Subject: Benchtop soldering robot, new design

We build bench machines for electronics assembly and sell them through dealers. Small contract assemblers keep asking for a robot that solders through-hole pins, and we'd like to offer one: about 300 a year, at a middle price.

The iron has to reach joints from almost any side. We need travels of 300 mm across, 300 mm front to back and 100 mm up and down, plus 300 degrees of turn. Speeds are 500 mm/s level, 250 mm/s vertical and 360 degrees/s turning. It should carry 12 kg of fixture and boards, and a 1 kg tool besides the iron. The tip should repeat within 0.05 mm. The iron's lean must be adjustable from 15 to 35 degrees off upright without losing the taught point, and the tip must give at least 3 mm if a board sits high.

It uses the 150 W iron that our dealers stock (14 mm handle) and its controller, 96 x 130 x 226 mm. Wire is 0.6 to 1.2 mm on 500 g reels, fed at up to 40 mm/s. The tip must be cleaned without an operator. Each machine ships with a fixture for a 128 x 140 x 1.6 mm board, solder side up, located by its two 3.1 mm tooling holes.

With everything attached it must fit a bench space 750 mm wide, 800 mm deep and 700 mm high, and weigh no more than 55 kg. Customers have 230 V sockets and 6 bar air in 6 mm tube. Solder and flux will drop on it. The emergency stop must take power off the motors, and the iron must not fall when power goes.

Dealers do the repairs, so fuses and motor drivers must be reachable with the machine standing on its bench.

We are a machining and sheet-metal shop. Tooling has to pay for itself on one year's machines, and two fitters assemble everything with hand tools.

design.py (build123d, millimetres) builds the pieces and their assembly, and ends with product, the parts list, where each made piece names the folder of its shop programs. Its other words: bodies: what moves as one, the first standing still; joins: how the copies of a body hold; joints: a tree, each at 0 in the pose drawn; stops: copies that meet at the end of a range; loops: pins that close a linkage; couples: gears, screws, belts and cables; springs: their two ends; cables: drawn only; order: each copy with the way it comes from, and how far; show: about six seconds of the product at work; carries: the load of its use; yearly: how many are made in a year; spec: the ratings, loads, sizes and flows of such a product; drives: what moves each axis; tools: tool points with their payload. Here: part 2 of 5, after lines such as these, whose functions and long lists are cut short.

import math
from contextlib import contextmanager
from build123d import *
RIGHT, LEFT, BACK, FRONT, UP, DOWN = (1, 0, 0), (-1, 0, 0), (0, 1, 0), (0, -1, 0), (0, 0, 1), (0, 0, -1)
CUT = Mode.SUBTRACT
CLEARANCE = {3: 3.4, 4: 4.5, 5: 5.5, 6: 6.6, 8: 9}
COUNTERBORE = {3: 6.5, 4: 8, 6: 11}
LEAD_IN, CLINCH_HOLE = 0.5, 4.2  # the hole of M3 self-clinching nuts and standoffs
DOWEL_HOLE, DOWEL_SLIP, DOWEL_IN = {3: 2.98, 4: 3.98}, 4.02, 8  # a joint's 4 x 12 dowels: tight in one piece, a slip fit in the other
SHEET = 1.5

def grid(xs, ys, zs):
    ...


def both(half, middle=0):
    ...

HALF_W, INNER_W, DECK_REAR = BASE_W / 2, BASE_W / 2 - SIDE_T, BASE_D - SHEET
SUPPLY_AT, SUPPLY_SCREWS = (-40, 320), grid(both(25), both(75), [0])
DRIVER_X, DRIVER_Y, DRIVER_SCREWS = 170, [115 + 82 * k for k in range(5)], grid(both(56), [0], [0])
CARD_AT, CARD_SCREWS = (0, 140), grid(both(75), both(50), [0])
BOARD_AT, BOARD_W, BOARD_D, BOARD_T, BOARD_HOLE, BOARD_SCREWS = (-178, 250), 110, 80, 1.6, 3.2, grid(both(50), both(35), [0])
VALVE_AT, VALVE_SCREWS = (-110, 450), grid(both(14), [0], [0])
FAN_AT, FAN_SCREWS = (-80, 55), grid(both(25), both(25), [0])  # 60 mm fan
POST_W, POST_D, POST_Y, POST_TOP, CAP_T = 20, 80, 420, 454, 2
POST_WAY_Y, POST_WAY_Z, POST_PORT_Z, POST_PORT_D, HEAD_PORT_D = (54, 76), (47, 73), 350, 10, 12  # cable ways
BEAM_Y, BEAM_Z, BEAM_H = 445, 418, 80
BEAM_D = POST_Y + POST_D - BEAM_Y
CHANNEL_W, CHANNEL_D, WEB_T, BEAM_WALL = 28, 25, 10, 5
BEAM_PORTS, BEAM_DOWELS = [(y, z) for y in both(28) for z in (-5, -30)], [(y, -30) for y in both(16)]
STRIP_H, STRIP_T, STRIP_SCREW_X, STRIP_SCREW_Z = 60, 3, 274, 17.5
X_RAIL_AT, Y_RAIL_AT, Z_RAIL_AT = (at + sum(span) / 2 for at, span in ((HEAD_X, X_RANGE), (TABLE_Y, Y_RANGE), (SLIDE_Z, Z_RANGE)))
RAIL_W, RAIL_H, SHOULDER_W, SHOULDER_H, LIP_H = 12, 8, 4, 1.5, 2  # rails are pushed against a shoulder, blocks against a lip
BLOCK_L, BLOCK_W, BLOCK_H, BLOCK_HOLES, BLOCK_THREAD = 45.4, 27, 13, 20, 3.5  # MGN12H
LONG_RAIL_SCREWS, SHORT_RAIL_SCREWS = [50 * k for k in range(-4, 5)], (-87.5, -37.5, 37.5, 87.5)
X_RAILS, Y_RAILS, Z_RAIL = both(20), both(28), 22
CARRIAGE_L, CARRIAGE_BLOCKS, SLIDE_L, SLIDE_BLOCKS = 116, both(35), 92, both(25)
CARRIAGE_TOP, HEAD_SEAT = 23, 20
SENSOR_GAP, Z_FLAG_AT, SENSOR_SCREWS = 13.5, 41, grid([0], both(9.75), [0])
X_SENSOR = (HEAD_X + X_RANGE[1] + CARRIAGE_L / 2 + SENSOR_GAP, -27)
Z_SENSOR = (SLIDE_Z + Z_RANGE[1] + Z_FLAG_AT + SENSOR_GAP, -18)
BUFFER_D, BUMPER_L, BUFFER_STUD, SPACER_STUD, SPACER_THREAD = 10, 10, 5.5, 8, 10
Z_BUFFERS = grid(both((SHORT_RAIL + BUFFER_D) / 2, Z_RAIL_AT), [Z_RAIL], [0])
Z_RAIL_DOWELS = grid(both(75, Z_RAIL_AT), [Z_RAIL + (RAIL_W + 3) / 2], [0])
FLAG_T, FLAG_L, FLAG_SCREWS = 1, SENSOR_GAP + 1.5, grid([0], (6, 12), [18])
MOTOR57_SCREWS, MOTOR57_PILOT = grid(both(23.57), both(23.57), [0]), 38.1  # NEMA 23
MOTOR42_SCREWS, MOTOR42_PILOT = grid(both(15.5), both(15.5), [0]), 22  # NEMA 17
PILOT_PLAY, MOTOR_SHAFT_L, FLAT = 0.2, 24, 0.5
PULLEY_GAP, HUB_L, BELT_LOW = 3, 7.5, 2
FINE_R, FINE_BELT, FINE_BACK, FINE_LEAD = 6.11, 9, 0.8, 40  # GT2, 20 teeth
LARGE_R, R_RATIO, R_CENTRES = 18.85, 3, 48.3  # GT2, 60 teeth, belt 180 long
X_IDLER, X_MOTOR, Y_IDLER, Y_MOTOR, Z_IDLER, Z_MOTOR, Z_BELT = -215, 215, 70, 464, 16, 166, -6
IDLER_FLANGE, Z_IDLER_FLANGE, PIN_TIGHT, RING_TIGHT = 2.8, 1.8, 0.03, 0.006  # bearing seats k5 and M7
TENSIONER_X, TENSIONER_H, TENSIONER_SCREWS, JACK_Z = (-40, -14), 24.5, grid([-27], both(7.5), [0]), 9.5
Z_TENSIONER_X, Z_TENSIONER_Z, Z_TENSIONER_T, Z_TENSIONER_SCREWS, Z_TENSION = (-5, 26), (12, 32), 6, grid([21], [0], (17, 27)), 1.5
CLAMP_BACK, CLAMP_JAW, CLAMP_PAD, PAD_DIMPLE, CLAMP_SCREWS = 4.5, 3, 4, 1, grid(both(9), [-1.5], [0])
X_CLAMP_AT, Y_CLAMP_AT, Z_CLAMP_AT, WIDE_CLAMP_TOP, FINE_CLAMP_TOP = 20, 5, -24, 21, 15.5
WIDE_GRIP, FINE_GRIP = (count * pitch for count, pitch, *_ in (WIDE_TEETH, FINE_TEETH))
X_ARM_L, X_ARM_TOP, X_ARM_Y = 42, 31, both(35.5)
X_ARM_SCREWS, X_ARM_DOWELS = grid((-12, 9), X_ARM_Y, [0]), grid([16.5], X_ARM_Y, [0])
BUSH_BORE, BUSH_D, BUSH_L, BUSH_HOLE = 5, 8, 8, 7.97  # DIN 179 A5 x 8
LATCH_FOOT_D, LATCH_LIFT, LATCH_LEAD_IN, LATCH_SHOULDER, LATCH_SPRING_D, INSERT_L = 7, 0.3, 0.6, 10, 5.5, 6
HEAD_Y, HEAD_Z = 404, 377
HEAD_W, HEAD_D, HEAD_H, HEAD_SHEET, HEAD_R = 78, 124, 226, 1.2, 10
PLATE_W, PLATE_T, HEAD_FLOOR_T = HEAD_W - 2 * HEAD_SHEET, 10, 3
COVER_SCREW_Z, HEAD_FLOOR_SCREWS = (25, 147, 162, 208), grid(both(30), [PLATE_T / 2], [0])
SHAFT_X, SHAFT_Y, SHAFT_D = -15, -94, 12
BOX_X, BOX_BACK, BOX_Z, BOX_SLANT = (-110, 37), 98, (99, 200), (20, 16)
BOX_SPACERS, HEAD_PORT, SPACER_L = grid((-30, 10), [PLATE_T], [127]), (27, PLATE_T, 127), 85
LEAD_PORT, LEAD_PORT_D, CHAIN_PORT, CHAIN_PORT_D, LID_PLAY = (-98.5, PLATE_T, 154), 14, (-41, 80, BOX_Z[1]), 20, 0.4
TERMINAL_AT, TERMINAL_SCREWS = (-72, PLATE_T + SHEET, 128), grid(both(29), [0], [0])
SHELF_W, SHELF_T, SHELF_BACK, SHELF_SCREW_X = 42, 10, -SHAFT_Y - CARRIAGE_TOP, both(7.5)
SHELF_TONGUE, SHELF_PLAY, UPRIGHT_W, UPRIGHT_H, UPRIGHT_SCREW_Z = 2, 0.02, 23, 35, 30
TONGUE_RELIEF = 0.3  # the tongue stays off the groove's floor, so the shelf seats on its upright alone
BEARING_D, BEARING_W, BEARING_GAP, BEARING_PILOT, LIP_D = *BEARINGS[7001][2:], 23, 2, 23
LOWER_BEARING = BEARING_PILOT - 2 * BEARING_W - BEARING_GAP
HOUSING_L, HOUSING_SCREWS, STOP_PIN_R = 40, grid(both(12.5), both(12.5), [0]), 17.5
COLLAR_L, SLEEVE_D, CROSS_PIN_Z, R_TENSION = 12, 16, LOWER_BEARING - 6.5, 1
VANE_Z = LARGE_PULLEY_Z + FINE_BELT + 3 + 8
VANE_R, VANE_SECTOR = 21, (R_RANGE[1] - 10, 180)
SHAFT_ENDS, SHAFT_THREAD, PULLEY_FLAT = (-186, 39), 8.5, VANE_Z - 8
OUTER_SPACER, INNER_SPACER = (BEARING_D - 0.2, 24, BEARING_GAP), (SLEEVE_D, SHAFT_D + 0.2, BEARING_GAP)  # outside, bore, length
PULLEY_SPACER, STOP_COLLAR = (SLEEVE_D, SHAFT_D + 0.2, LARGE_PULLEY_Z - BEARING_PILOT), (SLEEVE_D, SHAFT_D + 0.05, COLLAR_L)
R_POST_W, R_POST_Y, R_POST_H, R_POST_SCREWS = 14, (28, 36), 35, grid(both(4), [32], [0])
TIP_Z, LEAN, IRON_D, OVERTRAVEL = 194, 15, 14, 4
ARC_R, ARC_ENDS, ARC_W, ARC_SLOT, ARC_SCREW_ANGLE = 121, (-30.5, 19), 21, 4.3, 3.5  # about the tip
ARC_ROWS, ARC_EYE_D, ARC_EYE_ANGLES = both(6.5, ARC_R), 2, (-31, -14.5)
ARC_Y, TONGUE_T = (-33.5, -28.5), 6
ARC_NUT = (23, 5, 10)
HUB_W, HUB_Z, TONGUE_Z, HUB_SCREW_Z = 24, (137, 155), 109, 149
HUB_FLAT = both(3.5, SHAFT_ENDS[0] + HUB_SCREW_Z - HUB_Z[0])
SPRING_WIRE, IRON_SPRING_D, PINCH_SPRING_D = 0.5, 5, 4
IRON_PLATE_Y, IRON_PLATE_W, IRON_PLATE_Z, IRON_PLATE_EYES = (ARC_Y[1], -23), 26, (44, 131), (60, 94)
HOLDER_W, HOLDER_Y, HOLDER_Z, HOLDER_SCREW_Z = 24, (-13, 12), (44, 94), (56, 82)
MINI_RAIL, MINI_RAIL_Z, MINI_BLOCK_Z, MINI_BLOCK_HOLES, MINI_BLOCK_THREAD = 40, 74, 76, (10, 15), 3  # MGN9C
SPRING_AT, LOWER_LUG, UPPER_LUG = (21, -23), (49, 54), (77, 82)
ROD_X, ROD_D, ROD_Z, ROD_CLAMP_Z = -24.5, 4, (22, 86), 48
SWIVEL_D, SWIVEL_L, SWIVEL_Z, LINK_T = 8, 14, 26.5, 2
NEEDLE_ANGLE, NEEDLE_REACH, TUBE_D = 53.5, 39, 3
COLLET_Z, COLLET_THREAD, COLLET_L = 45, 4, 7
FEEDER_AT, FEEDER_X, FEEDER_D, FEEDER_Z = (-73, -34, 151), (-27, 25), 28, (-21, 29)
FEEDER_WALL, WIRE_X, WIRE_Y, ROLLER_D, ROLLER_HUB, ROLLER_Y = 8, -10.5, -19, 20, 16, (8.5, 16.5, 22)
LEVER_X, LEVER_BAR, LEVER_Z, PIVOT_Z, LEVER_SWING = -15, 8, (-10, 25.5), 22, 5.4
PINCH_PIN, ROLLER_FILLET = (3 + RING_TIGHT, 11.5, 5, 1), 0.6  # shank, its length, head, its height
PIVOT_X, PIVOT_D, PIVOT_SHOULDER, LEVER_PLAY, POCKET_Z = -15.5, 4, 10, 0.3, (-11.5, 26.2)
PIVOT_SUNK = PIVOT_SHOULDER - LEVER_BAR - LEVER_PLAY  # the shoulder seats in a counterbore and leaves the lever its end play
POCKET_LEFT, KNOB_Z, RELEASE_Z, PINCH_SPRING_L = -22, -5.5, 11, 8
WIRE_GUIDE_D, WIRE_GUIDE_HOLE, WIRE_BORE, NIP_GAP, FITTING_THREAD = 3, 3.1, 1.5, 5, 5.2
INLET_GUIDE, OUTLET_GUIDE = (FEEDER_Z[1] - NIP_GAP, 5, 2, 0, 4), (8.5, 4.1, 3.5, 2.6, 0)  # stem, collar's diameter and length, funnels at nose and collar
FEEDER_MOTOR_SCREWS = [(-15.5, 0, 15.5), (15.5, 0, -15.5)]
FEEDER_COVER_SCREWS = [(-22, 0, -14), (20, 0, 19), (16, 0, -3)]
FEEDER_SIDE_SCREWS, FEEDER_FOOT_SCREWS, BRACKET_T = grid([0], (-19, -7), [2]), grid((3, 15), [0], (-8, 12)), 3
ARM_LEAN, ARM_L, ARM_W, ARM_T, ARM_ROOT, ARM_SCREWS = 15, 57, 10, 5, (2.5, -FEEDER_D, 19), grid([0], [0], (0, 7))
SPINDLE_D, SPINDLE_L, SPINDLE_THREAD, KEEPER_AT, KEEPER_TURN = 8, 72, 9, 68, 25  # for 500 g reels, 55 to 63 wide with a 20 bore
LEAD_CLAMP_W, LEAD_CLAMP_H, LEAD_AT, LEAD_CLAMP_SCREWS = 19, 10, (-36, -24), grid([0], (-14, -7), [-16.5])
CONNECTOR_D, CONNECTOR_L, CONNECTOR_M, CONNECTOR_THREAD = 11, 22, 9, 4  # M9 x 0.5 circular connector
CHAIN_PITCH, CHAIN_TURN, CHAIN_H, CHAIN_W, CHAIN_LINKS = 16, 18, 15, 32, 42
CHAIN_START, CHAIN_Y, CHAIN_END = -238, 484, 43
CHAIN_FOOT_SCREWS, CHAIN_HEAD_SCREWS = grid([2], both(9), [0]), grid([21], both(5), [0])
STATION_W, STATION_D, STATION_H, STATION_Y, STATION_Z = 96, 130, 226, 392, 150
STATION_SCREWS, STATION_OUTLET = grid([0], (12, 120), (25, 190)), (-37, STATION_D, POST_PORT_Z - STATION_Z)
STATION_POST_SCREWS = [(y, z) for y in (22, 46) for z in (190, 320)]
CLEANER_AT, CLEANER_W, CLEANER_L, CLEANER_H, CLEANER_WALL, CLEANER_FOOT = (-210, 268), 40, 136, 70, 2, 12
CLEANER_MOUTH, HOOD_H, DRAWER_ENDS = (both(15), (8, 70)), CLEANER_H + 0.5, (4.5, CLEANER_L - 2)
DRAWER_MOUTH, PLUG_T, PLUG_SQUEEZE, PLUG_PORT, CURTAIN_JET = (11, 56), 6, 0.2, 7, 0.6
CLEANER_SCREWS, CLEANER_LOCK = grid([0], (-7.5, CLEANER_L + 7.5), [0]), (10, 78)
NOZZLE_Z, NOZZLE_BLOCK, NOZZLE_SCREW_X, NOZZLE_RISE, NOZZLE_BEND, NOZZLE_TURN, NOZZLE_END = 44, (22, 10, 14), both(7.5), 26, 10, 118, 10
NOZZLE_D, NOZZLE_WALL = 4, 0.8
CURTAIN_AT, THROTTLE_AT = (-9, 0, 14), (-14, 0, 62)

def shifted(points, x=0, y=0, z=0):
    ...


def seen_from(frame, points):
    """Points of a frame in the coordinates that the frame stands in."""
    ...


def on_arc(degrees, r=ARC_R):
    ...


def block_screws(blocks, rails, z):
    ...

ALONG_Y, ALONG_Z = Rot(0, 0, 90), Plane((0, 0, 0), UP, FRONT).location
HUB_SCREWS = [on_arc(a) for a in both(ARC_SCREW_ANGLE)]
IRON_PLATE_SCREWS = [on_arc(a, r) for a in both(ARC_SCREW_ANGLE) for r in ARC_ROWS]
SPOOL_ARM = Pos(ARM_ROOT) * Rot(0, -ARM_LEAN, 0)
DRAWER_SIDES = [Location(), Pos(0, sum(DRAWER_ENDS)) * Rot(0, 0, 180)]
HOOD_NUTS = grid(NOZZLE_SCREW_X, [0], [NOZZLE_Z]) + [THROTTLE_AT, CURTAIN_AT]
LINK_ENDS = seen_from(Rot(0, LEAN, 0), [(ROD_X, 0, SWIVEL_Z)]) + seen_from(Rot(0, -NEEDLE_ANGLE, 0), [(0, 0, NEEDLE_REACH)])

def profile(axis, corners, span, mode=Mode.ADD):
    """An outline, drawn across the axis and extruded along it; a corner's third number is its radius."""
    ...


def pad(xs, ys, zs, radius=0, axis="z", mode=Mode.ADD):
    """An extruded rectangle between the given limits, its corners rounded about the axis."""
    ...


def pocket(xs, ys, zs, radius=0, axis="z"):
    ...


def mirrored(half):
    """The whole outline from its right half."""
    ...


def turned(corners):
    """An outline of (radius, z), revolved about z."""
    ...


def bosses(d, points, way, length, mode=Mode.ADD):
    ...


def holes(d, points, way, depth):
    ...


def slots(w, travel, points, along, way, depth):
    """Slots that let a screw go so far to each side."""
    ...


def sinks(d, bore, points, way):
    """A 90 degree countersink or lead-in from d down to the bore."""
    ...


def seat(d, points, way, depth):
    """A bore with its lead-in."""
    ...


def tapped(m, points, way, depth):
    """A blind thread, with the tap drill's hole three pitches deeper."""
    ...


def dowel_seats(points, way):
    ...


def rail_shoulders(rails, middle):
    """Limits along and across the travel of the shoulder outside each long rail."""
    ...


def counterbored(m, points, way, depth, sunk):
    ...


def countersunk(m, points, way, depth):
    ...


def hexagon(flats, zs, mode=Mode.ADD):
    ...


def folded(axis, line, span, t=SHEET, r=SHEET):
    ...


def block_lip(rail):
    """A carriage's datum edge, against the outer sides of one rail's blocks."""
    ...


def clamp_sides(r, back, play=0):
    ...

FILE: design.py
def make_beam():
    """An extrusion: two hollow chords carry the rails, the belt runs between them, the motor sits behind the web."""
    edge, web = BEAM_H / 2, -CHANNEL_D - WEB_T
    with BuildPart() as part:
        profile("x", mirrored([(CHANNEL_W / 2, -CHANNEL_D, 1), (CHANNEL_W / 2, 0), (edge, 0, 0.5), (edge, -BEAM_D, 1), (edge - BEAM_WALL, -BEAM_D, 1), (edge - BEAM_WALL, web, 3)]), both(HALF_W))
        for side in (-1, 1):
            pocket(both(HALF_W), (side * (CHANNEL_W / 2 + BEAM_WALL), side * (edge - BEAM_WALL)), (-CHANNEL_D, -WEB_T), 4, "x")
            tapped(6, [(side * HALF_W, y, z) for y, z in BEAM_PORTS], (-side, 0, 0), 14)
            dowel_seats([(side * HALF_W, y, z) for y, z in BEAM_DOWELS], (-side, 0, 0))
        for along, across in rail_shoulders(X_RAILS, X_RAIL_AT):
            pad(along, across, (0, SHOULDER_H))
        tapped(3, shifted(grid(LONG_RAIL_SCREWS, X_RAILS, [0]), X_RAIL_AT) + shifted(SENSOR_SCREWS, *X_SENSOR), DOWN, 6)
        seat(MOTOR57_PILOT + PILOT_PLAY, [(X_MOTOR, 0, web)], UP, 2)
        holes(26, [(X_MOTOR, 0, web)], UP, WEB_T)
        tapped(4, shifted(MOTOR57_SCREWS, X_MOTOR, 0, web), UP, 6.1)
        holes(4, shifted(TENSIONER_SCREWS, X_IDLER, 0, web), UP, WEB_T)
        holes(3, [(CHAIN_START + x, edge, BEAM_Y - CHAIN_Y + y) for x, y, _ in CHAIN_FOOT_SCREWS], FRONT, BEAM_WALL + 3)
    return part.part


def make_beam_cover():
    with BuildPart() as part:
        profile("x", mirrored([(STRIP_H / 2, 0), (STRIP_H / 2, STRIP_T - 1.2), (STRIP_H / 2 - 5, STRIP_T)]), both(HALF_W + POST_W))
        holes(CLEARANCE[3], grid(both(STRIP_SCREW_X), both(STRIP_SCREW_Z), [0]), UP, STRIP_T)
    return part.part


def make_x_carriage():
    """Its two arms reach round the beam's cover"""
    with BuildPart() as part:
        pad(both(CARRIAGE_L / 2), both(BEAM_H / 2), (BLOCK_H, CARRIAGE_TOP))
        block_lip(X_RAILS[1])
        for side in (-1, 1):
            pad(both(X_ARM_L / 2), (side * (STRIP_H / 2 + 1), side * BEAM_H / 2), (CARRIAGE_TOP, X_ARM_TOP))
        counterbored(3, block_screws(CARRIAGE_BLOCKS, X_RAILS, CARRIAGE_TOP) + shifted(CLAMP_SCREWS, X_CLAMP_AT, 0, CARRIAGE_TOP), DOWN, CARRIAGE_TOP - BLOCK_H, CARRIAGE_TOP - HEAD_SEAT)
        tapped(4, shifted(X_ARM_SCREWS, z=X_ARM_TOP), DOWN, 12)
        dowel_seats(shifted(X_ARM_DOWELS, z=X_ARM_TOP), DOWN)
        tapped(3, shifted(FLAG_SCREWS, CARRIAGE_L / 2, X_SENSOR[1]), LEFT, 6)
    return part.part


# ---- Head and Z axis
def make_head_plate():
    low = Z_TENSIONER_Z[0] - Z_TENSION
    with BuildPart() as part:
        pad(both(PLATE_W / 2), (0, PLATE_T), (0, HEAD_H - 1))
        counterbored(4, [(x, 0, BEAM_Z - HEAD_Z + y) for x, y, _ in X_ARM_SCREWS], BACK, PLATE_T, 4.5)
        seat(DOWEL_SLIP, [(x, PLATE_T, BEAM_Z - HEAD_Z + y) for x, y, _ in X_ARM_DOWELS], FRONT, PLATE_T)
        seat(DOWEL_HOLE[3], seen_from(ALONG_Z, Z_RAIL_DOWELS), BACK, PLATE_T)
        seat(MOTOR57_PILOT + PILOT_PLAY, [(-Z_BELT, PLATE_T, Z_MOTOR)], FRONT, PLATE_T)
        pocket((Z_TENSIONER_X[0] - 0.1, Z_TENSIONER_X[1] + 0.1), (0, Z_TENSIONER_T), (low, Z_TENSIONER_Z[1] + Z_TENSION), 2.2, "y")
        holes(CLEARANCE[3], [(0, Z_TENSIONER_T / 2, 0)], UP, low)
        holes(COUNTERBORE[3], [(X_CLAMP_AT + x, 0, BEAM_Z - HEAD_Z + y) for x, y, _ in CLAMP_SCREWS], BACK, PLATE_T)  # the key's way to the X belt clamp
        holes(3, seen_from(ALONG_Z, shifted(grid(SHORT_RAIL_SCREWS, [Z_RAIL], [0]), Z_RAIL_AT) + shifted(SENSOR_SCREWS, *Z_SENSOR)) + Z_TENSIONER_SCREWS, BACK, PLATE_T)
        holes(4, seen_from(ALONG_Z, Z_BUFFERS), BACK, PLATE_T)
        holes(4, seen_from(ALONG_Z, shifted(MOTOR57_SCREWS, Z_MOTOR, Z_BELT, -PLATE_T)) + BOX_SPACERS, FRONT, PLATE_T)
        holes(HEAD_PORT_D, [HEAD_PORT], FRONT, PLATE_T)
        tapped(3, HEAD_FLOOR_SCREWS, UP, 7)
        for side in (-1, 1):
            tapped(3, grid([side * PLATE_W / 2], [PLATE_T / 2], COVER_SCREW_Z), (-side, 0, 0), 6)
    return part.part


def make_head_cover():
    with BuildPart() as part:
        folded("z", mirrored([(-HEAD_W / 2, PLATE_T), (-HEAD_W / 2, -HEAD_D)]), (0, HEAD_H), HEAD_SHEET, HEAD_R)
        holes(CLEARANCE[3], grid([-HEAD_W / 2], [PLATE_T / 2], COVER_SCREW_Z), RIGHT, HEAD_W)
    return part.part


def head_outline(zs):
    profile("z", mirrored([(HEAD_W / 2, PLATE_T), (HEAD_W / 2, -HEAD_D, HEAD_R + HEAD_SHEET)]), zs)


def make_head_cap():
    """TIG-welded to the cover and dressed flush."""
    with BuildPart() as part:
        head_outline((0, HEAD_SHEET))
    return part.part


def make_head_floor():
    with BuildPart() as part:
        head_outline((-HEAD_FLOOR_T, 0))
        holes(SHAFT_D + 2, [(SHAFT_X, SHAFT_Y, 0)], DOWN, HEAD_FLOOR_T)
        holes(COUNTERBORE[3], [(0, Z_TENSIONER_T / 2, 0)], DOWN, HEAD_FLOOR_T)  # round the Z belt's jack screw
        holes(CLEARANCE[3], HEAD_FLOOR_SCREWS, DOWN, HEAD_FLOOR_T)
    return part.part


def chain_head_screws():
    return [(CHAIN_END - x, CHAIN_Y - HEAD_Y + y, BOX_Z[1]) for x, y, _ in CHAIN_HEAD_SCREWS]


def make_rear_box():
    """It houses the Z motor and the head's terminals, and carries the feeder and the chain's end."""
    edge = BOX_BACK - 2 * SHEET
    with BuildPart() as part:
        folded("x", [(edge, BOX_Z[1]), (PLATE_T, BOX_Z[1]), (PLATE_T, BOX_Z[0] + BOX_SLANT[1]), (PLATE_T + BOX_SLANT[0], BOX_Z[0]), (edge, BOX_Z[0])], (BOX_X[0] + SHEET + LID_PLAY, BOX_X[1] - SHEET - LID_PLAY))
        holes(MOTOR57_PILOT + 0.4, [(-Z_BELT, PLATE_T, Z_MOTOR)], BACK, SHEET)
        holes(CLEARANCE[4], seen_from(ALONG_Z, shifted(MOTOR57_SCREWS, Z_MOTOR, Z_BELT, -PLATE_T)) + BOX_SPACERS, BACK, SHEET)
        holes(CLEARANCE[3], shifted(FEEDER_FOOT_SCREWS, FEEDER_AT[0], PLATE_T, FEEDER_AT[2]), BACK, SHEET)
        holes(HEAD_PORT_D, [HEAD_PORT], BACK, SHEET)
        holes(LEAD_PORT_D, [LEAD_PORT], BACK, SHEET)
        holes(CLINCH_HOLE, shifted(TERMINAL_SCREWS, *TERMINAL_AT), FRONT, SHEET)
        holes(CHAIN_PORT_D, [CHAIN_PORT], DOWN, SHEET)
        holes(CLINCH_HOLE, chain_head_screws(), DOWN, SHEET)
    return part.part


def make_rear_box_lid():
    with BuildPart() as part:
        folded("z", [(BOX_X[1], PLATE_T), (BOX_X[1], BOX_BACK), (BOX_X[0], BOX_BACK), (BOX_X[0], PLATE_T)], BOX_Z)
        profile("x", [(PLATE_T, BOX_Z[0]), (PLATE_T + BOX_SLANT[0], BOX_Z[0]), (PLATE_T, BOX_Z[0] + BOX_SLANT[1])], BOX_X, CUT)
        holes(CLEARANCE[4], shifted(BOX_SPACERS, y=BOX_BACK - PLATE_T), FRONT, SHEET)
    return part.part


def make_z_slide():
    """A groove across its face takes the R shelf's tongue and sets the spindle upright"""
    end, (near, far), thick = SLIDE_L / 2, (-19, 36.5), CARRIAGE_TOP - BLOCK_H
    with BuildPart() as part:
        profile("z", [(-end, near), (Z_FLAG_AT, near), (Z_FLAG_AT, 1, 6), (end, 6), (end, far), (-end, far)], (BLOCK_H, CARRIAGE_TOP))
        pocket(both((SHELF_T + SHELF_PLAY) / 2), (near, far), (CARRIAGE_TOP - SHELF_TONGUE - TONGUE_RELIEF, CARRIAGE_TOP))
        pocket((-SLIDE_L, Z_CLAMP_AT + FINE_GRIP + 6), [Z_BELT + y for y in clamp_sides(FINE_R, FINE_BACK, 0.2)], (BLOCK_H, FINE_CLAMP_TOP), 5.2)
        counterbored(3, block_screws(SLIDE_BLOCKS, [Z_RAIL], CARRIAGE_TOP) + shifted(CLAMP_SCREWS, Z_CLAMP_AT, Z_BELT, CARRIAGE_TOP), DOWN, thick, CARRIAGE_TOP - HEAD_SEAT)
        counterbored(4, grid((0, UPRIGHT_SCREW_Z - SHELF_T / 2), [-SHAFT_X - x for x in SHELF_SCREW_X], [BLOCK_H]), UP, thick, 5)
        tapped(3, shifted(FLAG_SCREWS, Z_FLAG_AT, Z_SENSOR[1]), LEFT, 6)
    return part.part


# ---- R axis
def make_r_shelf():
    """The upright at its back braces it on the slide; the motor slides in its slots to tension the belt"""
    motor_screws = shifted(MOTOR42_SCREWS, 0, R_CENTRES, SHELF_T)
    with BuildPart() as part:
        profile("z", mirrored([(SHELF_W / 2, -SHELF_W / 2, 6), (SHELF_W / 2, SHELF_BACK + SHELF_TONGUE)]), (0, SHELF_T))
        pad(both(UPRIGHT_W / 2), (SHELF_BACK - SHELF_T, SHELF_BACK), (SHELF_T, UPRIGHT_H))
        holes(4, grid(SHELF_SCREW_X, [SHELF_BACK], [UPRIGHT_SCREW_Z]), FRONT, SHELF_T)
        holes(COUNTERBORE[3], [(BLOCK_HOLES / 2 - Z_RAIL - SHAFT_X, SHELF_BACK, SLIDE_BLOCKS[1] + (SHELF_T - BLOCK_HOLES) / 2)], FRONT, SHELF_T)  # the way to a guide block's screw
        holes(LIP_D, [(0, 0, 0)], UP, SHELF_T)
        seat(BEARING_D + 0.04, [(0, 0, 0)], UP, BEARING_PILOT)
        slots(MOTOR42_PILOT + PILOT_PLAY, R_TENSION, [(0, R_CENTRES, 0)], BACK, UP, SHELF_T)
        slots(CLEARANCE[3], R_TENSION, motor_screws, BACK, DOWN, SHELF_T)
        slots(COUNTERBORE[3], R_TENSION, motor_screws, BACK, DOWN, 3.5)
        counterbored(3, shifted(HOUSING_SCREWS, z=SHELF_T), DOWN, SHELF_T, 3.5)
        holes(3, R_POST_SCREWS, UP, SHELF_T)
        tapped(4, grid(SHELF_SCREW_X, [SHELF_BACK + SHELF_TONGUE], [SHELF_T / 2]), FRONT, 10.2)
    return part.part


def make_r_housing():
    outer, bore = SHELF_W / 2, (BEARING_D - RING_TIGHT) / 2
    with BuildPart() as part:
        turned([(LIP_D / 2, -HOUSING_L), (outer, -HOUSING_L), (outer, -LEAD_IN), (outer - LEAD_IN, 0), (bore + LEAD_IN, 0), (bore, -LEAD_IN), (bore, LOWER_BEARING), (LIP_D / 2, LOWER_BEARING)])
        tapped(3, HOUSING_SCREWS, DOWN, 7)
        seat(DOWEL_HOLE[3], [(0, STOP_PIN_R, -HOUSING_L)], UP, 8)
    return part.part


def sleeve(outer, bore, length):
    turned([(bore / 2, 0), (outer / 2, 0), (outer / 2, length - 0.3), (outer / 2 - 0.3, length), (bore / 2 + 0.3, length), (bore / 2, length - 0.3)])


def make_outer_spacer():
    with BuildPart() as part:
        sleeve(*OUTER_SPACER)
    return part.part


def make_inner_spacer():
    with BuildPart() as part:
        sleeve(*INNER_SPACER)
    return part.part


def make_pulley_spacer():
    with BuildPart() as part:
        sleeve(*PULLEY_SPACER)
    return part.part


def make_stop_collar():
    """The shaft's shoulder; its cross pin stands out and meets the housing's stop pin"""
    with BuildPart() as part:
        sleeve(*STOP_COLLAR)
        holes(DOWEL_HOLE[4], [(0, -SLEEVE_D / 2, CROSS_PIN_Z - LOWER_BEARING + COLLAR_L)], BACK, SLEEVE_D)
    return part.part


def make_r_shaft():
    """Tempered bar, ground h6 as sold, with an M12 x 1 end, and flats for the screws of pulley and hub."""
    r, (low, high) = SHAFT_D / 2, SHAFT_ENDS
    relief = high - SHAFT_THREAD
    with BuildPart() as part:
        turned([(0, low), (r - LEAD_IN, low), (r, low + LEAD_IN), (r, relief - 2), (r - 0.8, relief - 2), (r - 0.8, relief), (r, relief), (r, high - 0.8), (r - 0.8, high), (0, high)])
        pocket((r - 2 * FLAT, r), both(r), (PULLEY_FLAT, high))
        for side in (-1, 1):
            pocket((side * (r - FLAT), side * r), both(r), HUB_FLAT)
        holes(DOWEL_HOLE[4], [(0, -r, CROSS_PIN_Z)], BACK, SHAFT_D)
    return part.part


def make_r_vane():
    """Keyed on the shaft's flat; its sector keeps the sensor dark from the end of the range to beyond the stop"""
    with BuildPart() as part:
        with BuildSketch():
            Circle(VANE_R)
            Polygon((0, 0), *[Vector(0, 2 * VANE_R).rotate(Axis.Z, a) for a in VANE_SECTOR], align=None, mode=Mode.INTERSECT)
            Circle(12)
            Circle(SHAFT_D / 2 + 0.15, mode=CUT)
            with Locations((SHAFT_D / 2 - 2 * FLAT + 0.15, 0)):
                Rectangle(2, 10, align=(Align.MIN, Align.CENTER))
        extrude(amount=FLAG_T)
    return part.part


def make_r_sensor_post():
    with BuildPart() as part:
        pad(both(R_POST_W / 2), R_POST_Y, (0, R_POST_H))
        holes(CLEARANCE[3], R_POST_SCREWS, UP, R_POST_H)
        holes(3, [(0, R_POST_Y[0], VANE_Z + FLAG_T / 2 - SHELF_T + y) for _, y, _ in SENSOR_SCREWS], BACK, R_POST_Y[1] - R_POST_Y[0])
    return part.part


# ---- Iron and needle holders
def make_shaft_hub():
    front = ARC_Y[0] - TONGUE_T
    with BuildPart() as part:
        profile("x", [(front, TONGUE_Z), (ARC_Y[0], TONGUE_Z), (ARC_Y[0], HUB_Z[0], 5.2), (12, HUB_Z[0]), (12, HUB_Z[1], 1), (front, HUB_Z[1], 2)], both(HUB_W / 2))
        seat(SHAFT_D + 0.03, [(0, 0, HUB_Z[1])], DOWN, HUB_Z[1] - HUB_Z[0])
        holes(4, [(-HUB_W / 2, 0, HUB_SCREW_Z)], RIGHT, HUB_W)
        holes(CLEARANCE[4], shifted(HUB_SCREWS, y=front), BACK, TONGUE_T)
    return part.part


def make_angle_arc():
    """It slides under the hub's tongue: the iron leans by 13 to 42 degrees, and its tip stays on the R axis."""
    with BuildPart() as part:
        with BuildSketch(Plane.XZ.offset(-ARC_Y[1])):
            path = Edge.make_three_point_arc(*[on_arc(a)[::2] for a in (ARC_ENDS[0], 0, ARC_ENDS[1])])
            SlotArc(path, ARC_W)
            SlotArc(path, ARC_SLOT, mode=CUT)
        extrude(amount=ARC_Y[1] - ARC_Y[0], dir=FRONT)
        holes(3, seen_from(Rot(0, LEAN, 0), shifted(IRON_PLATE_SCREWS, y=ARC_Y[0])), BACK, ARC_Y[1] - ARC_Y[0])
        holes(ARC_EYE_D, shifted([on_arc(a, r) for a in ARC_EYE_ANGLES for r in ARC_ROWS], y=ARC_Y[0]), BACK, ARC_Y[1] - ARC_Y[0])
    return part.part


def make_arc_nut():
    """Two screws draw it against the back of the arc"""
    w, t, h = ARC_NUT
    with BuildPart() as part:
        pad(both(w / 2), (0, t), both(h / 2, HUB_SCREWS[0][2]))
        holes(4, HUB_SCREWS, BACK, t)
    return part.part


def make_iron_plate():
    """The step in its right edge stops the iron's overtravel; the lug above it seats the spring."""
    half, step = IRON_PLATE_W / 2, LOWER_LUG[1] + OVERTRAVEL
    front, thick = IRON_PLATE_Y[0], IRON_PLATE_Y[1] - IRON_PLATE_Y[0]
    with BuildPart() as part:
        profile("y", [(-half, IRON_PLATE_Z[0], 2), (half, IRON_PLATE_Z[0], 2), (half, step, 2), (17.5, step), (17.5, UPPER_LUG[0] - 5), (15, UPPER_LUG[0] - 5, 2), (15, UPPER_LUG[0], 2), (25, UPPER_LUG[0]), (25, UPPER_LUG[1]), (half, UPPER_LUG[1], 2), (half, IRON_PLATE_Z[1], 4), (-half, IRON_PLATE_Z[1], 4)], IRON_PLATE_Y)
        pad((half + 4, 25), (IRON_PLATE_Y[1], SPRING_AT[1] + 5), UPPER_LUG)
        holes(CLEARANCE[3], [(*SPRING_AT, UPPER_LUG[0])], UP, UPPER_LUG[1] - UPPER_LUG[0])
        countersunk(3, grid(both(MINI_BLOCK_HOLES[1] / 2), [front], both(MINI_BLOCK_HOLES[0] / 2, MINI_BLOCK_Z)), BACK, thick)
        holes(5.5, grid([0], [front], IRON_PLATE_EYES), BACK, thick)
        holes(CLEARANCE[3], shifted(IRON_PLATE_SCREWS, y=front), BACK, thick)
    return part.part


def make_iron_holder():
    half = HOLDER_W / 2
    with BuildPart() as part:
        pad(both(half), HOLDER_Y, HOLDER_Z, 1)
        profile("z", [(half - 1, HOLDER_Y[0]), (15.5, HOLDER_Y[0], 3.2), (15.5, SPRING_AT[1] - 4.5, 1), (25, SPRING_AT[1] - 4.5, 2), (25, 0, 4), (half, 10)], LOWER_LUG)
        profile("z", [(-half, -11), (-half, 11), (ROD_X - 6, 4, 2), (ROD_X - 6, -4, 2)], both(4, ROD_CLAMP_Z))
        seat(IRON_D + 0.25, [(0, 0, HOLDER_Z[1])], DOWN, HOLDER_Z[1] - HOLDER_Z[0])
        holes(4, grid([0], [HOLDER_Y[1]], HOLDER_SCREW_Z), FRONT, HOLDER_Y[1])
        holes(3, grid([0], [HOLDER_Y[0]], both(10, MINI_RAIL_Z)), BACK, -HOLDER_Y[0])
        holes(3, [(*SPRING_AT, LOWER_LUG[0])], UP, LOWER_LUG[1] - LOWER_LUG[0])
        holes(ROD_D + 0.1, [(ROD_X, 0, HOLDER_Z[0])], UP, 8)
        holes(3, [(ROD_X, 0, ROD_CLAMP_Z)], LEFT, 6)
    return part.part


def make_needle_rod():
    with BuildPart() as part:
        bosses(ROD_D, [(0, 0, 0)], UP, ROD_Z[1] - ROD_Z[0])
        chamfer(part.edges().filter_by(GeomType.CIRCLE), LEAD_IN)
    return part.part


def make_swivel():
    """A screw clamps the link to its front end; a set screw in the other end grips the rod or the needle."""
    with BuildPart() as part:
        bosses(SWIVEL_D, [(0, 0, -SWIVEL_L / 2)], UP, SWIVEL_L)
        holes(3, [(0, 0, -SWIVEL_L / 2)], UP, SWIVEL_L)
        holes(ROD_D + 0.1, [(0, -SWIVEL_D / 2, 0)], BACK, SWIVEL_D)
    return part.part


def make_needle_link():
    with BuildPart() as part:
        with BuildSketch():
            SlotCenterToCenter(math.dist(*LINK_ENDS), SWIVEL_D)
        extrude(amount=LINK_T)
        holes(CLEARANCE[3], grid(both(math.dist(*LINK_ENDS) / 2), [0], [0]), UP, LINK_T)
    return part.part


def coil(outer, wire, length):
    with BuildPart() as part:
        turned([(outer / 2 - wire, 0), (outer / 2, 0), (outer / 2, length), (outer / 2 - wire, length)])
    return part.part


def make_iron_spring():
    return coil(IRON_SPRING_D, SPRING_WIRE, UPPER_LUG[0] - LOWER_LUG[1])


# ---- Wire feeder
def make_pinch_spring():
    return coil(PINCH_SPRING_D, SPRING_WIRE, PINCH_SPRING_L)


def spool_arm_outline(frame, play=0, mode=Mode.ADD):
    with BuildSketch(Plane(frame * Plane.XZ.location)) as sketch:
        with Locations((0, ARM_L / 2)):
            SlotCenterToCenter(ARM_L, ARM_W + play, 90)
    extrude(sketch.sketch, ARM_T, dir=BACK, mode=mode)


def make_feeder_body():
    low, high = POCKET_Z
    with BuildPart() as part:
        pad(FEEDER_X, (-FEEDER_D, 0), FEEDER_Z, 1, "y")
        profile("y", [(POCKET_LEFT, low, 2.2), (12, low, 6), (12, 12, 6), (-7, 12, 2), (-7, high, 2.2), (POCKET_LEFT, high, 2.2)], (-FEEDER_D, -FEEDER_WALL), CUT)
        spool_arm_outline(SPOOL_ARM, 0.6, CUT)
        seat(MOTOR42_PILOT + PILOT_PLAY, [(0, 0, 0)], FRONT, FEEDER_WALL)
        counterbored(3, shifted(FEEDER_MOTOR_SCREWS, y=-FEEDER_D), BACK, FEEDER_D, FEEDER_D - 4.5)
        holes(3, [(PIVOT_X, 0, PIVOT_Z)], FRONT, FEEDER_WALL)
        holes(PIVOT_D + 0.1, [(PIVOT_X, -FEEDER_WALL, PIVOT_Z)], BACK, PIVOT_SUNK)
        seat(WIRE_GUIDE_HOLE, [(WIRE_X, WIRE_Y, FEEDER_Z[1])], DOWN, FEEDER_Z[1] - FEEDER_Z[0])
        tapped(5, [(WIRE_X, WIRE_Y, FEEDER_Z[0])], UP, FITTING_THREAD)
        holes(5.8, [(FEEDER_X[0], -FEEDER_WALL - LEVER_BAR / 2, RELEASE_Z + 0.5)], RIGHT, 6)
        holes(5, [(FEEDER_X[0], -FEEDER_WALL - LEVER_BAR / 2, KNOB_Z)], RIGHT, 6)
        tapped(3, shifted(FEEDER_COVER_SCREWS, y=-FEEDER_D), BACK, 6)
        tapped(3, seen_from(SPOOL_ARM, shifted(ARM_SCREWS, y=ARM_T)), BACK, 6)
        tapped(3, shifted(LEAD_CLAMP_SCREWS, FEEDER_X[0]), RIGHT, 6)
        tapped(4, shifted(FEEDER_SIDE_SCREWS, FEEDER_X[1]), LEFT, 8.2)
    return part.part


def make_feeder_cover():
    with BuildPart() as part:
        pad(FEEDER_X, (-SHEET, 0), FEEDER_Z, 1, "y")
        pocket(both(4), (-SHEET, 0), (FEEDER_Z[0] - 4, -2), 3.5, "y")
        holes(CLEARANCE[3], FEEDER_COVER_SCREWS, FRONT, SHEET)
    return part.part

def wire_guide(stem, collar_d, collar, nose_funnel, collar_funnel):
    """A tube that reaches in between the rollers, nose at z = 0, with a funnel where the wire enters."""
    r, bore, top = WIRE_GUIDE_D / 2, WIRE_BORE / 2, stem + collar
    with BuildPart() as part:
        turned([(bore, 0), (r, 0), (r, stem), (collar_d / 2, stem), (collar_d / 2, top), (bore, top)])
        for funnel, z, way in ((nose_funnel, 0, UP), (collar_funnel, top, DOWN)):
            if funnel:
                sinks(funnel, WIRE_BORE, [(0, 0, z)], way)
    return part.part


def make_inlet_guide():
    return wire_guide(*INLET_GUIDE)


def make_outlet_guide():  # the tube's fitting keeps it in
    return wire_guide(*OUTLET_GUIDE)


def make_feed_roller():
    """Its rim is knurled and hardened; the knurl is drawn smooth"""
    low, rim, high = ROLLER_Y
    with BuildPart() as part:
        turned([(2.5, low), (ROLLER_HUB / 2, low), (ROLLER_HUB / 2, rim), (ROLLER_D / 2, rim), (ROLLER_D / 2, high), (2.5, high)])
        fillet(part.edges().filter_by(GeomType.CIRCLE).group_by(Axis.Z)[1].sort_by(SortBy.RADIUS)[0], ROLLER_FILLET)
        sinks(5.6, 5, [(0, 0, low)], UP)
        holes(4, [(0, 0, (low + rim) / 2)], RIGHT, ROLLER_HUB / 2)
    return part.part


def make_pinch_lever():
    with BuildPart() as part:
        pad(both(LEVER_BAR / 2), both(LEVER_BAR / 2), LEVER_Z)
        holes(PIVOT_D, [(PIVOT_X - LEVER_X, -LEVER_BAR / 2, PIVOT_Z)], BACK, LEVER_BAR)
        holes(3, [(-LEVER_BAR / 2, 0, RELEASE_Z)], RIGHT, LEVER_BAR)  # for the knob that is pulled to open the rollers
        holes(DOWEL_HOLE[3], [(0, -LEVER_BAR / 2, 0)], BACK, LEVER_BAR)
        holes(4.5, [(-LEVER_BAR / 2, 0, KNOB_Z)], RIGHT, 5)
    return part.part


def make_pinch_pin():
    """Its head keeps the pinch bearing on"""
    d, length, head_d, head = PINCH_PIN
    with BuildPart() as part:
        turned([(0, -length), (d / 2 - 0.3, -length), (d / 2, 0.3 - length), (d / 2, 0), (head_d / 2, 0), (head_d / 2, head), (0, head)])
    return part.part


def make_feeder_bracket():
    foot = PLATE_T - FEEDER_AT[1]
    with BuildPart() as part:
        folded("z", [(FEEDER_X[1] + BRACKET_T, -26), (FEEDER_X[1] + BRACKET_T, foot), (-2, foot)], (-16, 20), BRACKET_T, BRACKET_T)
        holes(CLEARANCE[4], shifted(FEEDER_SIDE_SCREWS, FEEDER_X[1]), RIGHT, BRACKET_T)
        holes(3, shifted(FEEDER_FOOT_SCREWS, y=foot), FRONT, BRACKET_T)
    return part.part


def make_spool_arm():
    """Its foot lies in a recess of the feeder, behind the cover."""
    with BuildPart() as part:
        spool_arm_outline(Location())
        countersunk(3, ARM_SCREWS, BACK, ARM_T)
        holes(CLEARANCE[4], [(0, 0, ARM_L)], BACK, ARM_T)
    return part.part


def make_spool_spindle():
    """The reel hangs between the arm and a thumb screw that is too tall for its bore."""
    with BuildPart() as part:
        bosses(SPINDLE_D, [(0, 0, 0)], UP, SPINDLE_L)
        chamfer(part.edges().sort_by(Axis.Z)[-1], LEAD_IN)
        tapped(4, [(0, 0, 0)], UP, SPINDLE_THREAD)
        holes(3, [(0, -SPINDLE_D / 2, KEEPER_AT)], BACK, SPINDLE_D)
    return part.part


def make_lead_clamp():
    """It holds the socket that the iron's lead plugs into."""
    left = FEEDER_X[0] - LEAD_CLAMP_W
    with BuildPart() as part:
        pad((left, FEEDER_X[0]), (-32, -2), (FEEDER_Z[0], FEEDER_Z[0] + LEAD_CLAMP_H))
        holes(CONNECTOR_D + 0.2, [(*LEAD_AT, FEEDER_Z[0])], UP, LEAD_CLAMP_H)
        holes(3, [(left, LEAD_AT[1], FEEDER_Z[0] + 3)], RIGHT, LEAD_AT[0] - left)
        counterbored(3, shifted(LEAD_CLAMP_SCREWS, left), RIGHT, LEAD_CLAMP_W, 4)
    return part.part


# ---- Controller bracket and tip cleaner
def make_station_bracket():
    notch = POST_Y - STATION_Y + 2
    with BuildPart() as part:
        profile("x", [(4, 2, 2), (STATION_D - 2, 2, 2), (STATION_D - 2, STATION_H, 2), (4, STATION_H, 2), (4, 140, 2), (notch, 140, 3), (notch, 50, 3), (4, 50, 2)], (0, BRACKET_T))
        holes(CLEARANCE[4], STATION_SCREWS, RIGHT, BRACKET_T)
        holes(CLEARANCE[4], [(0, POST_Y - STATION_Y + y, z - STATION_Z) for y, z in STATION_POST_SCREWS], RIGHT, BRACKET_T)
    return part.part


def make_cleaner_hood():
    top = HOOD_H + SHEET
    with BuildPart() as part:
        folded("x", [(CLEANER_L + CLEANER_FOOT, SHEET), (CLEANER_L, SHEET), (CLEANER_L, top), (0, top), (0, SHEET), (-CLEANER_FOOT, SHEET)], both(CLEANER_W / 2 + 1))
        pocket(*CLEANER_MOUTH, (HOOD_H, top), 4)
        holes(CLEARANCE[3], CLEANER_SCREWS, UP, SHEET)
        holes(CLINCH_HOLE, [(*CLEANER_LOCK, HOOD_H)], UP, SHEET)
        holes(CLINCH_HOLE, HOOD_NUTS, BACK, SHEET)
    return part.part


def make_waste_drawer():
    """A plugged length of box tube, pegged by one screw; it is drawn out sideways to be emptied, and is alike at both ends."""
    with BuildPart() as part:
        pad(both(CLEANER_W / 2), DRAWER_ENDS, (0, CLEANER_H))
        pocket(both(CLEANER_W / 2 - CLEANER_WALL), DRAWER_ENDS, (CLEANER_WALL, CLEANER_H - CLEANER_WALL))
        for end in DRAWER_SIDES:
            pocket(CLEANER_MOUTH[0], [y for _, y, _ in seen_from(end, grid([0], DRAWER_MOUTH, [0]))], (CLEANER_H - CLEANER_WALL, CLEANER_H), 4)
            holes(CLEARANCE[3], seen_from(end, [(*CLEANER_LOCK, CLEANER_H)]), DOWN, CLEANER_WALL)
    return part.part


def make_drawer_plug():
    """The curtain jet blows in through its port, under the tip, and chills the falling solder"""
    inset = CLEANER_WALL - PLUG_SQUEEZE
    with BuildPart() as part:
        pad(both(CLEANER_W / 2 - inset), (0, PLUG_T), (inset, CLEANER_H - inset), 1, "y")
        holes(PLUG_PORT, [CURTAIN_AT], BACK, PLUG_T)
    return part.part


def make_nozzle_block():
    w, d, h = NOZZLE_BLOCK
    with BuildPart() as part:
        pad(both(w / 2), (-d, 0), both(h / 2))
        holes(4.2, [(0, -d / 2, h / 2)], DOWN, h)
        holes(5, [(0, -d / 2, -h / 2)], UP, 6)
        holes(CLEARANCE[3], grid(NOZZLE_SCREW_X, [0], [0]), FRONT, d)
    return part.part


def nozzle_path():
    with BuildLine(Plane.YZ) as path:
        rise = Line((0, 0), (0, NOZZLE_RISE))
        bend = JernArc(rise @ 1, rise % 1, NOZZLE_BEND, -NOZZLE_TURN)
        Line(bend @ 1, bend @ 1 + (bend % 1) * NOZZLE_END)
    return path.wire()


def make_nozzle_pipe():
    """It rises in front of the cleaner and blows down at the tip."""
    path = nozzle_path()
    with BuildPart() as part:
        with BuildSketch():
            Circle(NOZZLE_D / 2)
            Circle(NOZZLE_D / 2 - NOZZLE_WALL, mode=CUT)
        sweep(path=path)
    return part.part


def make_interface_board():
    """Fuses, stop relay, and the outputs for brake and air valve"""
    with BuildPart() as part:
        pad(both(BOARD_W / 2), both(BOARD_D / 2), (0, BOARD_T))
        holes(BOARD_HOLE, BOARD_SCREWS, UP, BOARD_T)
    return part.part


# ---- Bought: fasteners and bearings
ORIGIN = [(0, 0, 0)]
SCREW_STANDARD = {"Cap screw": "ISO4762", "Button screw": "ISO7380", "Flat screw": "ISO10642", "Set screw": "ISO4026"}


def make_screw(kind, m, length):
    key = {3: 2, 4: 2.5, 5: 3, 6: 4}[m]
    r, cap = m / 2, {3: 2.75, 4: 3.5, 5: 4.25, 6: 5}[m]
    head, key = {
        "Cap screw": ([(r, 0), (cap, 0), (cap, 0.9 * m), (0.9 * cap, m), (0, m)], key + 0.5 + 0.5 * (m > 4)),
        "Button screw": ([(r, 0), (0.95 * m, 0), (0.95 * m, 0.08 * m), (0.86 * m, 0.22 * m), (0.42 * m, 0.55 * m), (0, 0.55 * m)], key),
        "Flat screw": ([(r, -0.62 * m), (1.12 * m, 0), (0, 0)], key),
        "Set screw": ([(r, 0), (0, 0)], r),
    }[kind]
    with BuildPart() as part:
        turned([(0, -length), (0.38 * m, -length), (r, 0.12 * m - length), *head])
        hexagon(key, (head[-1][1] - 0.45 * m, head[-1][1]), CUT)
    return part.part


def make_nut(m, flats, height):
    with BuildPart() as part:
        hexagon(flats, (0, height))
        holes(m, ORIGIN, UP, height)
    return part.part


def make_ring(bore, outer, width):
    with BuildPart() as part:
        turned([(bore / 2, 0), (outer / 2, 0), (outer / 2, width), (bore / 2, width)])
    return part.part


def make_dowel(d, length):
    with BuildPart() as part:
        bosses(d, ORIGIN, UP, length)
        chamfer(part.edges().filter_by(GeomType.CIRCLE), 0.3)
    return part.part


def make_studded(d, height, m, stud):
    """A foot, buffer or knob on a threaded stud."""
    with BuildPart() as part:
        bosses(d, ORIGIN, UP, height)
        fillet(part.edges().filter_by(GeomType.CIRCLE).sort_by(Axis.Z)[-1], d / 8)
        bosses(m, ORIGIN, DOWN, stud)
    return part.part


def make_clinch_nut():
    with BuildPart() as part:
        turned([(1.5, -0.9), (CLINCH_HOLE / 2, -0.9), (CLINCH_HOLE / 2, 0), (3.15, 0), (3.15, 1.5), (1.5, 1.5)])
    return part.part


def make_grommet(hole, wall):
    r = hole / 2
    with BuildPart() as part:
        turned([(r - 1.2, -wall - 2), (r - 0.3, -wall - 2), (r + 0.5, -wall), (r, -wall), (r, 0), (r + 1.5, 0), (r + 1.5, 1.5), (r - 1.2, 1.5)])
    return part.part


def make_shoulder_screw(shoulder):
    top = shoulder + 2.8
    with BuildPart() as part:
        turned([(0, -5), (1.5, -5), (1.5, 0), (1.98, 0), (1.98, shoulder), (3.25, shoulder), (3.25, top), (0, top)])
        hexagon(2, (top - 2, top), CUT)
    return part.part


def make_spacer(flats, length, m=4, stud=SPACER_STUD, thread=SPACER_THREAD):
    with BuildPart() as part:
        hexagon(flats, (0, length))
        bosses(m, ORIGIN, DOWN, stud)
        holes(m, [(0, 0, length)], DOWN, thread)
    return part.part


def make_locating_pin(diamond):
    """Its head is g6 in the bush; a diamond pin bears along y only."""
    r = (BUSH_BORE - 0.02) / 2
    with BuildPart() as part:
        turned([(0, -7), (1.7, -7), (2, -6.7), (2, 0), (r, 0), (r, 3), (1, 5.5), (0, 5.5)])
        for side in (-1, 1) if diamond else ():
            profile("z", [(side * 0.6, -r), (side * 3, -r), (side * 3, r), (side * 0.6, r), (side * 2.1, 0)], (0, 5.5), CUT)
    return part.part


def make_thread_insert():
    with BuildPart() as part:
        bosses(5, ORIGIN, DOWN, INSERT_L)
        holes(3, ORIGIN, DOWN, INSERT_L)
    return part.part


def make_bush():
    with BuildPart() as part:
        bosses(BUSH_D, ORIGIN, UP, BUSH_L)
        seat(BUSH_BORE, ORIGIN, UP, BUSH_L)
    return part.part


def make_high_knob():
    with BuildPart() as part:
        turned([(0, -6), (1.5, -6), (1.5, 0), (2.25, 0), (2.25, 9), (4, 9), (4, 13.5), (3.5, 14), (0, 14)])
    return part.part


# ---- Bought: guides, motors, belts
def rail_outline(w, h, play=0):
    half = w / 2 + play
    return mirrored([(half, 0), (half, h - 3.5), (half - 1, h - 2.5), (half, h - 1.5), (half, h + play)])


def make_rail(w, h, length, pitch, head_seat):
    count = length // pitch
    spots = grid([pitch * (k + 0.5 - count / 2) for k in range(count)], [0], [h])
    with BuildPart() as part:
        profile("x", rail_outline(w, h), both(length / 2))
        holes(3.5, spots, DOWN, h)
        holes(6, spots, DOWN, h - head_seat)
    return part.part


def make_guide_block(rail_w, rail_h, length, w, zs, spacing, thread):
    with BuildPart() as part:
        pad(both(length / 2 - 5), both(w / 2), zs)
        pad(both(length / 2), both(w / 2 - 0.4), (zs[0], zs[1] - 0.4))
        profile("x", rail_outline(rail_w, rail_h, 0.04), both(length / 2), CUT)
        holes(3, grid(both(spacing[0] / 2), both(spacing[1] / 2), [zs[1]]), DOWN, thread)
    return part.part


def make_motor57(length, brake=0):
    with BuildPart() as part:
        pad(both(28.2), both(28.2), (-length, 0), 4)
        for x, y, _ in MOTOR57_SCREWS:
            pocket(both(9, 1.19 * x), both(9, 1.19 * y), (-length, -5), 4)
        bosses(MOTOR57_PILOT, ORIGIN, UP, 1.6)
        if brake:
            bosses(50, [(0, 0, -length)], DOWN, brake)
        pad(both(8), (28.2, 33), both(4, 7 - length))
        holes(5, MOTOR57_SCREWS, DOWN, 5)
        holes(8.1, [(0, 0, 1.6)], DOWN, 10)
        holes(30.4, [(0, 0, -7.9)], DOWN, length - 15.8)
    return part.part


def make_motor42():
    with BuildPart() as part:
        pad(both(21), both(21), (-38, 0))
        chamfer(part.edges().filter_by(Axis.Z), 3.5)
        bosses(MOTOR42_PILOT, ORIGIN, UP, 2)
        pad((21, 24), both(6), (-36, -30))
        holes(3, MOTOR42_SCREWS, DOWN, 4.5)
        holes(5.1, [(0, 0, 2)], DOWN, 10)
        holes(22.4, [(0, 0, -7.9)], DOWN, 22.2)
    return part.part


def make_rotor(shaft, drum, length):
    with BuildPart() as part:
        turned([(0, 8 - length), (drum / 2, 8 - length), (drum / 2, -8), (shaft / 2, -8), (shaft / 2, MOTOR_SHAFT_L - 0.4), (shaft / 2 - 0.4, MOTOR_SHAFT_L), (0, MOTOR_SHAFT_L)])
        pocket((shaft / 2 - FLAT, shaft), both(shaft), (PULLEY_GAP, MOTOR_SHAFT_L))
    return part.part


def make_pulley(r, teeth, belt, bore, hub=18, hub_l=HUB_L, flange=1):
    groove, top = 3.5 * r / teeth, hub_l + belt + 3
    with BuildPart() as part:
        with BuildSketch(Plane.XY.offset(hub_l + flange)):
            Circle(r)
            with PolarLocations(r - 0.1 * groove, teeth):
                Circle(groove / 2, mode=CUT)
        extrude(amount=top - hub_l - 2 * flange)
        if flange:
            bosses(round(2 * r + 4.5), [(0, 0, hub_l), (0, 0, top - flange)], UP, flange)
        bosses(hub, ORIGIN, UP, hub_l)
        holes(bore + 0.02, ORIGIN, UP, top)
        holes(4, [(0, 0, 4)], RIGHT, hub / 2)
    return part.part


def make_belt(r0, r1, centres, back, width):
    """The back of a toothed belt round two pulleys; its teeth are left off"""
    lean = math.asin((r0 - r1) / centres)
    with BuildPart() as part:
        for grow, mode in ((back, Mode.ADD), (0, CUT)):
            run = [(x + (r + grow) * math.sin(lean), (r + grow) * math.cos(lean)) for x, r in ((0, r0), (centres, r1))]
            back_run = [(x, -y) for x, y in run]
            with BuildSketch():
                with BuildLine():
                    Line(*run)
                    ThreePointArc(run[1], (centres + r1 + grow, 0), back_run[1])
                    Line(*back_run)
                    ThreePointArc(back_run[0], (-r0 - grow, 0), run[0])
                make_face()
            extrude(amount=width, dir=UP, mode=mode)
    return part.part


def make_home_sensor():
    with BuildPart() as part:
        pad(both(3.5), both(13), (0, 3), 1.5)
        pad(both(3.5), both(6.5), (3, 12.5))
        pocket(both(3.5), both(2.5), (4, 12.5))
        holes(3.3, SENSOR_SCREWS, UP, 3)
    return part.part


def make_chain_link(floor=0, screws=()):
    """Outer cheeks with eyes at x = 0, inner cheeks with studs one pitch on; an end link has a floor (-1 under, 1 over) for its screws."""
    r, half = CHAIN_H / 2, CHAIN_W / 2
    inner, split = half - 3.5, half - 1.5
    with BuildPart() as part:
        profile("y", [(-r, -r, r - 0.1), (8.3, -r), (8.3, r), (-r, r, r - 0.1)], (split, half))
        profile("y", [(7.7, -r), (CHAIN_PITCH + r, -r, r - 0.1), (CHAIN_PITCH + r, r, r - 0.1), (7.7, r)], (inner, split - 0.2))
        pad((7.7, 8.3), (split - 0.2, split), both(r))
        bosses(4, [(CHAIN_PITCH, half, 0)], FRONT, 2)
        holes(4.2, [(0, half, 0)], FRONT, 2)
        mirror(about=Plane.XZ)
        for side in (-1, 1):
            pad((7.7, 13), both(inner), (side * 5.5, side * r))
        if floor:
            pad((min(screws[0][0] - 6, 8), max(screws[0][0] + 6, 12)), both(inner), (floor * 5.5, floor * r))
            holes(CLEARANCE[3], screws, (0, 0, floor), r)
    return part.part


# ---- Bought: iron, needle, air
def make_iron_handle():
    with BuildPart() as part:
        turned([(0, 18), (2.5, 18), (2.5, 30), (5, 30), (5, 41), (IRON_D / 2, 41), (IRON_D / 2, 128), (4, 137), (0, 137)])
    return part.part


def make_iron_sleeve():
    with BuildPart() as part:
        turned([(2.5, 16), (3.75, 16), (3.75, 27), (6, 28.5), (6.5, 41), (5, 41), (5, 30), (2.5, 30)])
    return part.part


def make_iron_tip():
    with BuildPart() as part:
        turned([(0, 0), (0.6, 0), (3.3, 9), (3.3, 16), (2.5, 16), (2.5, 18), (0, 18)])
    return part.part


def collet_cone():
    return [(2.5, COLLET_Z + COLLET_THREAD), (1.8, COLLET_Z + COLLET_L)]


def make_needle():
    """The wire's tube goes into the slit collet at its end."""
    top = COLLET_Z + COLLET_L
    with BuildPart() as part:
        turned([(0.65, 5), (0.9, 5), (0.9, 16), (1.5, 18), (1.5, 28), (ROD_D / 2, 29), (ROD_D / 2, COLLET_Z), (2.5, COLLET_Z), *collet_cone(), (TUBE_D / 2, top), (TUBE_D / 2, COLLET_Z + 1), (0.65, COLLET_Z)])
        pocket(both(0.2), both(2.5), (COLLET_Z + COLLET_THREAD + 0.2, top))
    return part.part


def make_needle_nut():
    """Its cone closes the collet on the tube."""
    low, top = COLLET_Z + 0.5, COLLET_Z + COLLET_L + 0.5
    with BuildPart() as part:
        turned([(1.8, top), (3.2, top), (3.2, low), (2.5, low), *collet_cone()])
    return part.part


def make_push_fitting():
    with BuildPart() as part:
        hexagon(8, (0, 4))
        bosses(7.6, [(0, 0, 4)], UP, 6)
        bosses(5, ORIGIN, DOWN, 4)
        holes(2, [(0, 0, -4)], UP, 14)
    return part.part


def make_curtain_elbow():
    with BuildPart() as part:
        hexagon(8, (0, 3))
        bosses(9, [(0, 0, 3)], UP, 9)
        bosses(8, [(0, 0, 7.5)], LEFT, 9)
        bosses(3, ORIGIN, DOWN, 3)
        holes(CURTAIN_JET, [(0, 0, -3)], UP, 1)
        holes(1.2, [(0, 0, -2)], UP, 10)
        holes(2, [(1, 0, 7.5)], LEFT, 10)
    return part.part


def make_air_throttle():
    with BuildPart() as part:
        pad((-14, 4), (-6, 10), (0, 10), 2)
        bosses(7, [(-6, 10, 5)], BACK, 3)
        bosses(8, [(-6, -6, 5)], FRONT, 8)
        holes(CLEARANCE[3], ORIGIN, UP, 10)
    return part.part


def make_bulkhead(bore):
    with BuildPart() as part:
        hexagon(15, (0, 3.5))
        turned([(bore / 2, -8), (6, -8), (6, 5.5), (8.35, 5.5), (8.35, 16), (6, 22), (bore / 2, 22)])
        holes(bore, ORIGIN, UP, 3.5)
    return part.part


def make_air_valve():
    with BuildPart() as part:
        pad(both(18), both(12), (0, 3), 2)
        pad(both(10), both(20), (3, 25), 1)
        pad(both(9), (-12, 10), (25, 42), 2)
        holes(CLEARANCE[3], VALVE_SCREWS, UP, 3)
    return part.part


# ---- Bought: electrics
def make_power_supply():
    with BuildPart() as part:
        pad(both(57.5), both(107.5), (0, 30), 1)
        pocket(both(50), (-107.5, -92), (16, 30))
        holes(56, [(0, 55, 30)], DOWN, 1)
        holes(4, SUPPLY_SCREWS, UP, 6)
    return part.part


def make_stepper_driver():
    with BuildPart() as part:
        pad(both(59), both(37.5), (0, 3), 2)
        pad(both(50), (-26, 37.5), (3, 34), 1)
        pad(both(44), (-37.5, -26), (3, 18))
        holes(CLEARANCE[3], DRIVER_SCREWS, UP, 3)
    return part.part


def make_motion_card():
    with BuildPart() as part:
        pad(both(80), both(55), (0, BOARD_T), 2)
        for y in both(47):
            pad(both(66), both(4.5, y), (BOARD_T, 12))
        pad(both(4.5, 72), both(36), (BOARD_T, 12))
        for x, half in ((-25, 12), (20, 9)):
            pad(both(half, x), both(half), (BOARD_T, 3.2))
        holes(BOARD_HOLE, CARD_SCREWS, UP, BOARD_T)
    return part.part


def make_terminal_strip():
    with BuildPart() as part:
        pad(both(33), both(5), (0, 3), 1)
        pad(both(25), both(8), (0, 14), 1)
        holes(CLEARANCE[3], TERMINAL_SCREWS, UP, 3)
    return part.part


def make_fan():  # rotor and frame drawn as one
    with BuildPart() as part:
        pad(both(30), both(30), (-20, 0), 4)
        holes(57, ORIGIN, DOWN, 20)
        bosses(26, [(0, 0, -2)], DOWN, 18)
        with Locations((0, 0, -11)), PolarLocations(20.5, 7):
            Box(17, 13, 1, rotation=(50, 0, 0))
        holes(4.3, FAN_SCREWS, DOWN, 20)
    return part.part
